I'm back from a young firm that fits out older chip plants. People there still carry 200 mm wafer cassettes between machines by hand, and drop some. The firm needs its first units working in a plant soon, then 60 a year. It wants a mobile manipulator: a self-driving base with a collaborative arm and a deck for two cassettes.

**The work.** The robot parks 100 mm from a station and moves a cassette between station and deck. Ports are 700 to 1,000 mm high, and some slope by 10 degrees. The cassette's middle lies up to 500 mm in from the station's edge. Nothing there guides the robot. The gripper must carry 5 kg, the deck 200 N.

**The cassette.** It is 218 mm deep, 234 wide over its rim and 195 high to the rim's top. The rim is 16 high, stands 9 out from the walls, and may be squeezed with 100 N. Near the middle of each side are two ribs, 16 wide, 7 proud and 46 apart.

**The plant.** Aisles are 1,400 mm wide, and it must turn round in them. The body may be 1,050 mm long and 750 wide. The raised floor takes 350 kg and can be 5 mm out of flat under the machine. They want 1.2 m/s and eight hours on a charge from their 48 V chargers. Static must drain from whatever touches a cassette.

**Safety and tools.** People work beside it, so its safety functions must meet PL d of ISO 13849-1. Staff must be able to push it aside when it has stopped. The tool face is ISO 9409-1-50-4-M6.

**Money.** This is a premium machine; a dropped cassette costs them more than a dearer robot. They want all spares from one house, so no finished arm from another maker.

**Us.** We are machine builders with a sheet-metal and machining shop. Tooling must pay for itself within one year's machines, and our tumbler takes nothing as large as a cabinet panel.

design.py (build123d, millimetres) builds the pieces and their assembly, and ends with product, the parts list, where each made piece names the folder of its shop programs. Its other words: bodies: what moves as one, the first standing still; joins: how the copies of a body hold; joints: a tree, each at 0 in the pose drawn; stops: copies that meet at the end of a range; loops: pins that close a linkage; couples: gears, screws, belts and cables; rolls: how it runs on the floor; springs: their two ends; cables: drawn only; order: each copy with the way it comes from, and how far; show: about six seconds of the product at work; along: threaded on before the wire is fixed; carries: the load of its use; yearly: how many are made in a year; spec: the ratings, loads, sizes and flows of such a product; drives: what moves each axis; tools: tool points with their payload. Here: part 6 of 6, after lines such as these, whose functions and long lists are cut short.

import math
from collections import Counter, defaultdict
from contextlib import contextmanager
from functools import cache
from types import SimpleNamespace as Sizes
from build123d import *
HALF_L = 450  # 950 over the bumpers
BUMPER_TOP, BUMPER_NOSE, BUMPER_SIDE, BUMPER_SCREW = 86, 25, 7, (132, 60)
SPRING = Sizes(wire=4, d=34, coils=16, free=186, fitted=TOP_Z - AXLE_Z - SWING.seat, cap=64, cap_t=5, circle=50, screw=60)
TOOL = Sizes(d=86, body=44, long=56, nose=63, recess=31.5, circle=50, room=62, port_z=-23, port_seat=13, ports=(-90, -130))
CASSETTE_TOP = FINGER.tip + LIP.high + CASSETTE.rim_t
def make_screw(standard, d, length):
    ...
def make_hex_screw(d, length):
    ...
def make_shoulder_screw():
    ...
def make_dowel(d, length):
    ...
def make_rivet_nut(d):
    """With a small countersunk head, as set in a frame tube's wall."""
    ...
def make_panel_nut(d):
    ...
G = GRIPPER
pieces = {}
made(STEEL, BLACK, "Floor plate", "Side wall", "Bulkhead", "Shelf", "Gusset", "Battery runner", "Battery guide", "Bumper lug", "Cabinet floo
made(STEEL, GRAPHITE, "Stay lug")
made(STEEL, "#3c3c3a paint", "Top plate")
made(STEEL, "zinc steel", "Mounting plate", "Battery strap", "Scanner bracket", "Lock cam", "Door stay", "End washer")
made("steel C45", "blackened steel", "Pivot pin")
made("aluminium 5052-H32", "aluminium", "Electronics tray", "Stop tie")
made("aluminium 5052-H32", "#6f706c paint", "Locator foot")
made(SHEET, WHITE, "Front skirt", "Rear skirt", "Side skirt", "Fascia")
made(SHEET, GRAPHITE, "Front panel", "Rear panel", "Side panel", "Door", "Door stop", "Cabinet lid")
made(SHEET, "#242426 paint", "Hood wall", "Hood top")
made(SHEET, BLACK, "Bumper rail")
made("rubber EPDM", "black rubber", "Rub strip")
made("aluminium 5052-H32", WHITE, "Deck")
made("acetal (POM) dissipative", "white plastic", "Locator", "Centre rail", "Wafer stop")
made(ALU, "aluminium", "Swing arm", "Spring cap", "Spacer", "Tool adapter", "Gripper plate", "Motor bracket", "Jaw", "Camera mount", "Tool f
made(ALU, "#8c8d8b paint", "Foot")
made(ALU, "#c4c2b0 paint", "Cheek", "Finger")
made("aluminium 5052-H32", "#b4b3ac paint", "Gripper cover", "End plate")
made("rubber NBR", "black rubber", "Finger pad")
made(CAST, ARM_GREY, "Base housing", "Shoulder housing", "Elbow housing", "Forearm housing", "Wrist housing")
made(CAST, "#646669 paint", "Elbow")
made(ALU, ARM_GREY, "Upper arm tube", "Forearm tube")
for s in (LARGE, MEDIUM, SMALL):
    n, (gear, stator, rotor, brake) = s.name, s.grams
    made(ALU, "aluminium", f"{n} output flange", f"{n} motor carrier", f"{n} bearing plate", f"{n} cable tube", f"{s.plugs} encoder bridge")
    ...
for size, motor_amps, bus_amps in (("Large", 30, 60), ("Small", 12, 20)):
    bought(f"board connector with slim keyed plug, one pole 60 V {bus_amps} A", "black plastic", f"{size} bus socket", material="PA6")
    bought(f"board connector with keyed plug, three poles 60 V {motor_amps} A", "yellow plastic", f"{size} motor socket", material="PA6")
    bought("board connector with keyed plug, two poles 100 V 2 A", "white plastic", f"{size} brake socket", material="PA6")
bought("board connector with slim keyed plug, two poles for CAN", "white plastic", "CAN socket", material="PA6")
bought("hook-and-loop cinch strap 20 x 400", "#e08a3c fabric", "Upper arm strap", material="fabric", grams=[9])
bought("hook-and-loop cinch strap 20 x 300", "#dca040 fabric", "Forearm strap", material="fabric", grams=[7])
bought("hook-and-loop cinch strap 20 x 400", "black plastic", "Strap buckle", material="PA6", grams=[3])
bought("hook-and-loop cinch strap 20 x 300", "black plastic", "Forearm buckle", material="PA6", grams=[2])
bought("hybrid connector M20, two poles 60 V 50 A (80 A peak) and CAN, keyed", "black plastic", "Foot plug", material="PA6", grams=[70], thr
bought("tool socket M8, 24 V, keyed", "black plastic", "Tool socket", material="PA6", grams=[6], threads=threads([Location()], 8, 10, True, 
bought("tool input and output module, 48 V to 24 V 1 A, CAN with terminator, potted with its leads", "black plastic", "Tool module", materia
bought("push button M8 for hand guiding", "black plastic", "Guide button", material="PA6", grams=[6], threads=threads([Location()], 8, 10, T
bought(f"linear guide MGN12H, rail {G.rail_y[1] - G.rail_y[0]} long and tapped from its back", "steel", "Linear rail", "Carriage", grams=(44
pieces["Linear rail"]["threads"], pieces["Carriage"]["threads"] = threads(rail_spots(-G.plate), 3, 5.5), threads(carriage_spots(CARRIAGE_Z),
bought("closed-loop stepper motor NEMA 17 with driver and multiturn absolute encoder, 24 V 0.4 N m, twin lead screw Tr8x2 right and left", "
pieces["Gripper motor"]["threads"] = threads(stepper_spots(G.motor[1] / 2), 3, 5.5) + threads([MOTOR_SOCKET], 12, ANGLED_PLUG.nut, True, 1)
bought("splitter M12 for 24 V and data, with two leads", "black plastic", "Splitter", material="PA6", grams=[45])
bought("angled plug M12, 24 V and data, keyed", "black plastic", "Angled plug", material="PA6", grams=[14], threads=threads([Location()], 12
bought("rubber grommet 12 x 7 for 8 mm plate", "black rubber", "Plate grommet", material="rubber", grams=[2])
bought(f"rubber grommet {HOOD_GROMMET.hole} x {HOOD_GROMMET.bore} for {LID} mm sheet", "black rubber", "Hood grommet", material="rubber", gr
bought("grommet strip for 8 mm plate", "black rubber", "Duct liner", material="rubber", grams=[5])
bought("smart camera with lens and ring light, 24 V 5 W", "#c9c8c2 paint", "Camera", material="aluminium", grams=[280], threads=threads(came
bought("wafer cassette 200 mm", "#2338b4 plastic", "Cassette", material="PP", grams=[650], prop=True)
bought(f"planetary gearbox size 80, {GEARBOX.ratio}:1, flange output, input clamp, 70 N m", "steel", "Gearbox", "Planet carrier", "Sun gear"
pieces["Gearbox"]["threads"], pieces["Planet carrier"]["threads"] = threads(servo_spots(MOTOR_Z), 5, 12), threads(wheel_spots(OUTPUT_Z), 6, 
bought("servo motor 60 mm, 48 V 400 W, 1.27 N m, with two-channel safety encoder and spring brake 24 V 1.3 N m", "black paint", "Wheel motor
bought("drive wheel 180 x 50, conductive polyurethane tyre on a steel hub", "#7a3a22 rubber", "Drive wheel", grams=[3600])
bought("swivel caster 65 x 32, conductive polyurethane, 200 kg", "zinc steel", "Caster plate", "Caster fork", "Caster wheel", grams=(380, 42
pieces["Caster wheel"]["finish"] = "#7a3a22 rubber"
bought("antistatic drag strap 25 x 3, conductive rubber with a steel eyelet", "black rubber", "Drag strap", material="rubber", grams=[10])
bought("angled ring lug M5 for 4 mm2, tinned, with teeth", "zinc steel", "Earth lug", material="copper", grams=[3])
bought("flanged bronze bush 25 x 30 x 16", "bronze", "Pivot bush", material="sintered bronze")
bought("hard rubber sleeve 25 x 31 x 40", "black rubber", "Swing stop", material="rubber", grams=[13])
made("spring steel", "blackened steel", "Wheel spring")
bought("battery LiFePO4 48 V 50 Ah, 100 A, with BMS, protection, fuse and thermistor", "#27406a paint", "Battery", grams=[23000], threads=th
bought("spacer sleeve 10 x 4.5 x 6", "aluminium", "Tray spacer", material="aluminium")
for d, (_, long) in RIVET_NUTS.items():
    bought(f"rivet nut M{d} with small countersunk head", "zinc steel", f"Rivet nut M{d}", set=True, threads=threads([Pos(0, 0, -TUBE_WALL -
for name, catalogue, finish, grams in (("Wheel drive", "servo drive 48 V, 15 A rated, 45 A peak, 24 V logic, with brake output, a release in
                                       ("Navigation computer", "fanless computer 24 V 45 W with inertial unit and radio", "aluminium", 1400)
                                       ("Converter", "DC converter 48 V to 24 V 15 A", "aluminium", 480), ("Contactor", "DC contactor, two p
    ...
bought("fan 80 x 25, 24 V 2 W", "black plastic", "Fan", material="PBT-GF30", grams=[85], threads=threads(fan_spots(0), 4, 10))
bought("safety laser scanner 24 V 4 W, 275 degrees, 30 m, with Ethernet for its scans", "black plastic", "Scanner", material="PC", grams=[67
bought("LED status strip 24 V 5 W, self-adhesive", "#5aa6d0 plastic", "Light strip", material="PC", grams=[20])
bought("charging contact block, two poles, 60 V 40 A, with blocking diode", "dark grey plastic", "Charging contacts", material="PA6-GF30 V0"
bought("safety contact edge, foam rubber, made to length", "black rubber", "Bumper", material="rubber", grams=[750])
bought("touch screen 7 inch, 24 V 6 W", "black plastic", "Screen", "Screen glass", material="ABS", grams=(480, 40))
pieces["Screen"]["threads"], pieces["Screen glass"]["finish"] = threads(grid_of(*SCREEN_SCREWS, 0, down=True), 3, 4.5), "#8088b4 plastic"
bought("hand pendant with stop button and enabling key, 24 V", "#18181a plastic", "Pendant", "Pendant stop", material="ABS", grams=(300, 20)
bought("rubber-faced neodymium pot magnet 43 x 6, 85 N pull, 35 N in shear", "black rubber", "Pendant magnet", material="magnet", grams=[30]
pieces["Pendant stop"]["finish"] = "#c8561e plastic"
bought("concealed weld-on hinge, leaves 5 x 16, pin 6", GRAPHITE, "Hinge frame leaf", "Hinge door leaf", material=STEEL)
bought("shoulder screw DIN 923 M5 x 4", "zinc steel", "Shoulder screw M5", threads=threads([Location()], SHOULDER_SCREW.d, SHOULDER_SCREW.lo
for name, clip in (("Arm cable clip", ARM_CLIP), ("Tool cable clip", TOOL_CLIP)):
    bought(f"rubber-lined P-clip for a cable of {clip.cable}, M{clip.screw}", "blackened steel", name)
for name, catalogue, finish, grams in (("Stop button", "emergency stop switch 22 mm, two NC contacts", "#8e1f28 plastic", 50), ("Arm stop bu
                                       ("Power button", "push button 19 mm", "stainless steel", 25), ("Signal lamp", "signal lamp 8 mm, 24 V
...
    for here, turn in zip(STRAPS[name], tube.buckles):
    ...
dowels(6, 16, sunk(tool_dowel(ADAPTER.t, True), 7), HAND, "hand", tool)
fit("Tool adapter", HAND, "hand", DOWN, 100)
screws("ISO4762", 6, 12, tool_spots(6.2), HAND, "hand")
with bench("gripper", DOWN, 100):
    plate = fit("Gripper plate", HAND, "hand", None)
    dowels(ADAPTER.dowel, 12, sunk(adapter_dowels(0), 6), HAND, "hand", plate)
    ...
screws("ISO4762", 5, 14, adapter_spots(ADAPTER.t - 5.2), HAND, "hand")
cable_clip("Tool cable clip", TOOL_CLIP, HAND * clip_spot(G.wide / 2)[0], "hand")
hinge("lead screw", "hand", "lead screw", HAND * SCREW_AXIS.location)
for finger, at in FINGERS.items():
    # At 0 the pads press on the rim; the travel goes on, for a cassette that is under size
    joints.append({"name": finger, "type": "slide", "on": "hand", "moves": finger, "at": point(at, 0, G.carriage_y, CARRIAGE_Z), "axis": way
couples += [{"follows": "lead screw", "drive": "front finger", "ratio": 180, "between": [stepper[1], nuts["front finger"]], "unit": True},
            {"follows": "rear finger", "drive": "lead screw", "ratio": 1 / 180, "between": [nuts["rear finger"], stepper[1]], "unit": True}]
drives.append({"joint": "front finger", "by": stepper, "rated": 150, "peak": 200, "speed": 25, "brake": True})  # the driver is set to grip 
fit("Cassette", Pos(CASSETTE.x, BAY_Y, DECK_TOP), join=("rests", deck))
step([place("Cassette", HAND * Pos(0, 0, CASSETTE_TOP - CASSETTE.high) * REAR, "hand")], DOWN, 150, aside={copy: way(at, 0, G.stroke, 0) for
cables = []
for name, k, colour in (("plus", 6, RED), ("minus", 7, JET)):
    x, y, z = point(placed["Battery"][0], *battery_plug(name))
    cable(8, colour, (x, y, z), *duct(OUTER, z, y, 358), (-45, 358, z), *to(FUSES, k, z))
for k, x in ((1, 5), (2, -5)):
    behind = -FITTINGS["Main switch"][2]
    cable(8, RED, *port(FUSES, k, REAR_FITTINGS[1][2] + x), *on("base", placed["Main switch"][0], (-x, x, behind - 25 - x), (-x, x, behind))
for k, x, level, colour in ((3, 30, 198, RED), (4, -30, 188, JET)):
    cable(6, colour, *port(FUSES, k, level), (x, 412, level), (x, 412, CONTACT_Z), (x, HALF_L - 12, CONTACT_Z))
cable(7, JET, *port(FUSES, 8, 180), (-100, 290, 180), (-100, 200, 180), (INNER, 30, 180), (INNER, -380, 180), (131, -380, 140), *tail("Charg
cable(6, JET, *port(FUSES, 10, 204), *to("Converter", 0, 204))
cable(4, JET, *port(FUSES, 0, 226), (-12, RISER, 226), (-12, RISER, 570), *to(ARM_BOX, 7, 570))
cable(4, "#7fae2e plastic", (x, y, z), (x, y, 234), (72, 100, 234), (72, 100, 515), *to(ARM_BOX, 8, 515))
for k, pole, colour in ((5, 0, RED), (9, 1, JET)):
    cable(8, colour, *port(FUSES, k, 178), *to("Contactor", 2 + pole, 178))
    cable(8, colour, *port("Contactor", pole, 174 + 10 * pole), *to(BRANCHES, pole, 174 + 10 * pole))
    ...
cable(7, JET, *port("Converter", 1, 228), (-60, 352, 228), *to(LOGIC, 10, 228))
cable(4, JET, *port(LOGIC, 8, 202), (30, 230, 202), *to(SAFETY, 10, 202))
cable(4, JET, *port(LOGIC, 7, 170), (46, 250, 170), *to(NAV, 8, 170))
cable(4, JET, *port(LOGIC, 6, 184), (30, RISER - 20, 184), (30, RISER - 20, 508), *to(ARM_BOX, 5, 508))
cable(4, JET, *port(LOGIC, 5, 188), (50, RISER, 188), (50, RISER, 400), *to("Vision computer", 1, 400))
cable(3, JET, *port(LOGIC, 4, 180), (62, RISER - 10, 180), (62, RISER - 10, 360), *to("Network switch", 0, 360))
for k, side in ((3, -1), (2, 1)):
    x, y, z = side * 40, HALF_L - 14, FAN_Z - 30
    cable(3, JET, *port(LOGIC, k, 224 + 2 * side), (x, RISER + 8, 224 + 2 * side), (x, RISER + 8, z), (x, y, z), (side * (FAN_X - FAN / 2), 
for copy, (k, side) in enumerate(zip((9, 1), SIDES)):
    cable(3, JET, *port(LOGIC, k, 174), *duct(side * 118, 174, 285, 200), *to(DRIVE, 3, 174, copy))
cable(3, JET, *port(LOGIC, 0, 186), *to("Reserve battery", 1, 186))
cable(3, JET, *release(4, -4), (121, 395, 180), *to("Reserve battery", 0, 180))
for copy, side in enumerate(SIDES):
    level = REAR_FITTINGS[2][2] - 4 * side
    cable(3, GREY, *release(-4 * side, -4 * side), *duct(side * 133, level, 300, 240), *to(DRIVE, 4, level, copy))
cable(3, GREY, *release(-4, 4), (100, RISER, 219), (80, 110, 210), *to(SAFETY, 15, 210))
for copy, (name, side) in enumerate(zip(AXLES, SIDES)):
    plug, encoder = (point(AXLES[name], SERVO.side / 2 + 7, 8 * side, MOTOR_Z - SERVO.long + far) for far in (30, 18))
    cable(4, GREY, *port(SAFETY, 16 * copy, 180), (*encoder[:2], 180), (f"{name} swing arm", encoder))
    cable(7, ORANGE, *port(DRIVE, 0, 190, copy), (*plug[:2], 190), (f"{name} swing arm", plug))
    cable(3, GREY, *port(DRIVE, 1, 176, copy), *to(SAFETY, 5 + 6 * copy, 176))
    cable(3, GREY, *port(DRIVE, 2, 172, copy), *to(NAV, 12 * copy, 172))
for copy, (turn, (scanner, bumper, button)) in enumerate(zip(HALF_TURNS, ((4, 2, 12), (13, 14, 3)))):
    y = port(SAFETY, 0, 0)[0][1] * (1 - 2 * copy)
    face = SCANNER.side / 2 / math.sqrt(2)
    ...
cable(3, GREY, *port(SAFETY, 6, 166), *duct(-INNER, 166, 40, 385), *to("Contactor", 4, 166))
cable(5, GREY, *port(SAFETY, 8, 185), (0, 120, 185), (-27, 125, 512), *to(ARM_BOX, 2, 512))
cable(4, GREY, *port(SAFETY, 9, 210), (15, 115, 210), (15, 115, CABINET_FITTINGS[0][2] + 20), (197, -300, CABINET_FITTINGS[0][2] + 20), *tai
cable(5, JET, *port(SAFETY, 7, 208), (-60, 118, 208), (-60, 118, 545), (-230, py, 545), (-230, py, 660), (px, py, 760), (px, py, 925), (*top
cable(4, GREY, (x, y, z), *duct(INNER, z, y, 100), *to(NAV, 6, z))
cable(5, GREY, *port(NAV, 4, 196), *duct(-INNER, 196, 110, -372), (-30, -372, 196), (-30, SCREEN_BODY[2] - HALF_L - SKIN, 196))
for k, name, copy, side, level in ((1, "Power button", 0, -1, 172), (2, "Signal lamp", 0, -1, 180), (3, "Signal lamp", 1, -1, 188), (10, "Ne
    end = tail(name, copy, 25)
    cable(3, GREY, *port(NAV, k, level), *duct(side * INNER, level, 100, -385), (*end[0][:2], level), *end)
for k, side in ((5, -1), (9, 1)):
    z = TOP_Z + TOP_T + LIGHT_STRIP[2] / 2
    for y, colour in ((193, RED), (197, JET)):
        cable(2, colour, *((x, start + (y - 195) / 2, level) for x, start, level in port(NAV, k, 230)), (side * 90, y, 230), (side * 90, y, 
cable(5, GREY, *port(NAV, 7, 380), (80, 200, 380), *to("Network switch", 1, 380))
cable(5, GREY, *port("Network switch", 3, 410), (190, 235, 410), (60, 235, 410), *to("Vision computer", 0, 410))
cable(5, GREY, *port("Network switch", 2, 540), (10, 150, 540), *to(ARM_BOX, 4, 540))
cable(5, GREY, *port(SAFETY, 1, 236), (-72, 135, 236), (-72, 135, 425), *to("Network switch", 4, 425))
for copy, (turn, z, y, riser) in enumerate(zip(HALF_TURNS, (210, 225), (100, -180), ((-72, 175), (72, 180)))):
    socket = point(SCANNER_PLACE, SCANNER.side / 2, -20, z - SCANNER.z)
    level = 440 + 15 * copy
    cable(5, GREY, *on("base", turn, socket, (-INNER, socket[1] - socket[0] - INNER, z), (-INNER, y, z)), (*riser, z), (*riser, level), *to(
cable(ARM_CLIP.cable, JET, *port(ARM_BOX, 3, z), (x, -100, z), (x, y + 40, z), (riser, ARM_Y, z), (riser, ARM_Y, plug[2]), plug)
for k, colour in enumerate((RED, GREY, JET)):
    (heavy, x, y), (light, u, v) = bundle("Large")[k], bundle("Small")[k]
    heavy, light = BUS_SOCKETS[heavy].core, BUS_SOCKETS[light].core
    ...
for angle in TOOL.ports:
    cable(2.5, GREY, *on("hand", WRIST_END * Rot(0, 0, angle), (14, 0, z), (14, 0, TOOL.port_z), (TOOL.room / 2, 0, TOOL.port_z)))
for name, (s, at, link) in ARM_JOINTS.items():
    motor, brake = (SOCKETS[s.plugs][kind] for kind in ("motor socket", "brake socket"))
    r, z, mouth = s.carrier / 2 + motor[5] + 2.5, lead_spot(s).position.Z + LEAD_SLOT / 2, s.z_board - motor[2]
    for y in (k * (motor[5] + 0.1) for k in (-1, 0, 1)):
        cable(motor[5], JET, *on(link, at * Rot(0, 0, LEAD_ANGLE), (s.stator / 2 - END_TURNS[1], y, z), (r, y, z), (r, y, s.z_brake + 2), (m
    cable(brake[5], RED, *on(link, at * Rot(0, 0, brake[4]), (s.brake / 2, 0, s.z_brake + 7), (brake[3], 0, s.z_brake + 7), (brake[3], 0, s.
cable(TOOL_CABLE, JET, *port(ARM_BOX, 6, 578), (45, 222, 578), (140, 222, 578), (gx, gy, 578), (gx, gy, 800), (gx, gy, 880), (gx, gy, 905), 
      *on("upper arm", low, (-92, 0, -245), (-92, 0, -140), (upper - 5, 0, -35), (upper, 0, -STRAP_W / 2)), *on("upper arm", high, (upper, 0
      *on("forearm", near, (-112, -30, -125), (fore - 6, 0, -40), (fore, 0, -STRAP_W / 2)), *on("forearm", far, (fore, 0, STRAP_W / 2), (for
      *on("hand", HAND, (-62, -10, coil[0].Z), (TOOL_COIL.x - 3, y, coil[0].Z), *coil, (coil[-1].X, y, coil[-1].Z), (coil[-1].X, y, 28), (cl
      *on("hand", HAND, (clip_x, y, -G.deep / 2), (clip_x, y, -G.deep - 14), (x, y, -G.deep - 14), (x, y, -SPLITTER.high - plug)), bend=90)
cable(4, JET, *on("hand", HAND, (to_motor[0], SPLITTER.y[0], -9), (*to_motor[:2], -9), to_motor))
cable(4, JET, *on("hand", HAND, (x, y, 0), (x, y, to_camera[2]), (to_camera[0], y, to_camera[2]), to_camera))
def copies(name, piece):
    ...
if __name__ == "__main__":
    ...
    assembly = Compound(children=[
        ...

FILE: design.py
        *copies("Cap screw M4x25", make_screw("ISO4762", 4, 25)),  # Cap screw M4x25
        *copies("Cap screw M5x8", make_screw("ISO4762", 5, 8)),  # Cap screw M5x8
        *copies("Cap screw M5x10", make_screw("ISO4762", 5, 10)),  # Cap screw M5x10
        *copies("Cap screw M5x14", make_screw("ISO4762", 5, 14)),  # Cap screw M5x14
        *copies("Cap screw M5x18", make_screw("ISO4762", 5, 18)),  # Cap screw M5x18
        *copies("Cap screw M5x20", make_screw("ISO4762", 5, 20)),  # Cap screw M5x20
        *copies("Cap screw M5x30", make_screw("ISO4762", 5, 30)),  # Cap screw M5x30
        *copies("Cap screw M6x10", make_screw("ISO4762", 6, 10)),  # Cap screw M6x10
        *copies("Cap screw M6x12", make_screw("ISO4762", 6, 12)),  # Cap screw M6x12
        *copies("Cap screw M6x14", make_screw("ISO4762", 6, 14)),  # Cap screw M6x14
        *copies("Cap screw M6x20", make_screw("ISO4762", 6, 20)),  # Cap screw M6x20
        *copies("Cap screw M6x60", make_screw("ISO4762", 6, 60)),  # Cap screw M6x60
        *copies("Cap screw M8x14", make_screw("ISO4762", 8, 14)),  # Cap screw M8x14
        *copies("Cap screw M8x18", make_screw("ISO4762", 8, 18)),  # Cap screw M8x18
        *copies("Cap screw M10x20", make_screw("ISO4762", 10, 20)),  # Cap screw M10x20
        *copies("Cap screw M10x30", make_screw("ISO4762", 10, 30)),  # Cap screw M10x30
        *copies("Cap screw M10x50", make_screw("ISO4762", 10, 50)),  # Cap screw M10x50
        *copies("Dowel 3x12", make_dowel(3, 12)),  # Dowel 3x12
        *copies("Dowel 4x10", make_dowel(4, 10)),  # Dowel 4x10
        *copies("Dowel 4x12", make_dowel(4, 12)),  # Dowel 4x12
        *copies("Dowel 5x12", make_dowel(5, 12)),  # Dowel 5x12
        *copies("Dowel 6x16", make_dowel(6, 16)),  # Dowel 6x16
        *copies("Dowel 8x20", make_dowel(8, 20)),  # Dowel 8x20
        *copies("Hex screw M6x60", make_hex_screw(6, SPRING.screw)),  # Hex screw M6x60
        *copies("Shoulder screw M5", make_shoulder_screw()),  # Shoulder screw M5
        *copies("Sunk screw M3x8", make_screw("ISO10642", 3, 8)),  # Sunk screw M3x8
        *copies("Sunk screw M3x10", make_screw("ISO10642", 3, 10)),  # Sunk screw M3x10
        *copies("Sunk screw M3x12", make_screw("ISO10642", 3, 12)),  # Sunk screw M3x12
        *copies("Sunk screw M3x14", make_screw("ISO10642", 3, 14)),  # Sunk screw M3x14
        *copies("Sunk screw M4x10", make_screw("ISO10642", 4, 10)),  # Sunk screw M4x10
        *copies("Sunk screw M4x12", make_screw("ISO10642", 4, 12)),  # Sunk screw M4x12
        *copies("Sunk screw M4x14", make_screw("ISO10642", 4, 14)),  # Sunk screw M4x14
        *copies("Sunk screw M4x16", make_screw("ISO10642", 4, 16)),  # Sunk screw M4x16
        *copies("Sunk screw M4x50", make_screw("ISO10642", 4, 50)),  # Sunk screw M4x50
        *copies("Sunk screw M5x14", make_screw("ISO10642", 5, 14)),  # Sunk screw M5x14
        *copies("Sunk screw M5x16", make_screw("ISO10642", 5, 16)),  # Sunk screw M5x16
        *copies("Sunk screw M5x20", make_screw("ISO10642", 5, 20)),  # Sunk screw M5x20
        *copies("Sunk screw M6x20", make_screw("ISO10642", 6, 20)),  # Sunk screw M6x20
        *copies("Sunk screw M6x25", make_screw("ISO10642", 6, 25)),  # Sunk screw M6x25
        *copies("Panel nut M8", make_panel_nut(8)),  # Panel nut M8
        *copies("Panel nut M12", make_panel_nut(12)),  # Panel nut M12
        *copies("Panel nut M16", make_panel_nut(16)),  # Panel nut M16
        *copies("Panel nut M19", make_panel_nut(19)),  # Panel nut M19
        *copies("Panel nut M22", make_panel_nut(22)),  # Panel nut M22
        *copies("Rivet nut M4", make_rivet_nut(4)),  # Rivet nut M4
        *copies("Rivet nut M5", make_rivet_nut(5)),  # Rivet nut M5
    ])

product = {
    "name": "Mobile manipulator with a six-axis collaborative arm",
    "yearly": 60,
    "pieces": {name: piece for name, piece in pieces.items() if name in placed},
    "bodies": dict(bodies),
    "joins": joins,
    "joints": joints,
    "stops": stops,
    "loops": loops,
    "couples": couples,
    "springs": springs,
    "drives": drives,
    "rolls": {"along": list(FRONT), "wheels": wheels},
    "tools": [{"on": "Gripper plate-1", "at": point(HAND, 0, 0, CASSETTE_TOP), "payload_kg": 5}],
    "carries": [{"on": ["Deck-1"], "newtons": 200}],
    "cables": cables,
    "order": order,
    "show": [{"move": {"J2": -12, "J3": 2, "J4": -10, "J5": 25}, "seconds": 0.7},
             {"move": {"J1": -47, "J2": -30, "J3": 8, "J4": -22, "J5": 0, "J6": 47}, "seconds": 0.9},
             {"move": {"J1": -116.3, "J2": -48.7, "J3": 41.3, "J4": -7.4, "J6": 116.3}, "seconds": 1.1},
             {"move": {"J2": -37, "J3": 49.9, "J4": 12.9}, "seconds": 0.4},
             {"move": {"J2": -25.2, "J3": 54.2, "J4": 29}, "seconds": 0.4},
             {"move": {"J2": -15.5, "J3": 56.3, "J4": 40.8}, "seconds": 0.5},
             {"move": {"front finger": G.stroke}, "seconds": 0.8},
             {"move": {"roll": 500}, "seconds": 1.4}],
    # 270 W is the mean over a shift, for which the battery's 2400 Wh last 8 hours.
    "spec": {"grams": 280000, "volts": 48, "watts": 270, "run_hours": 8, "size": [None, 2 * (HALF_L + BUMPER_NOSE), None],
             "mates": [["Tool flange-1", f"PCD {TOOL.circle}"], ["Motor bracket-1", "NEMA 17"]],
             "work": [{"drive": "front finger", "by": "motor", "out": "rear finger", "travel": G.stroke, "newtons": 60, "rated": 150}]},
}
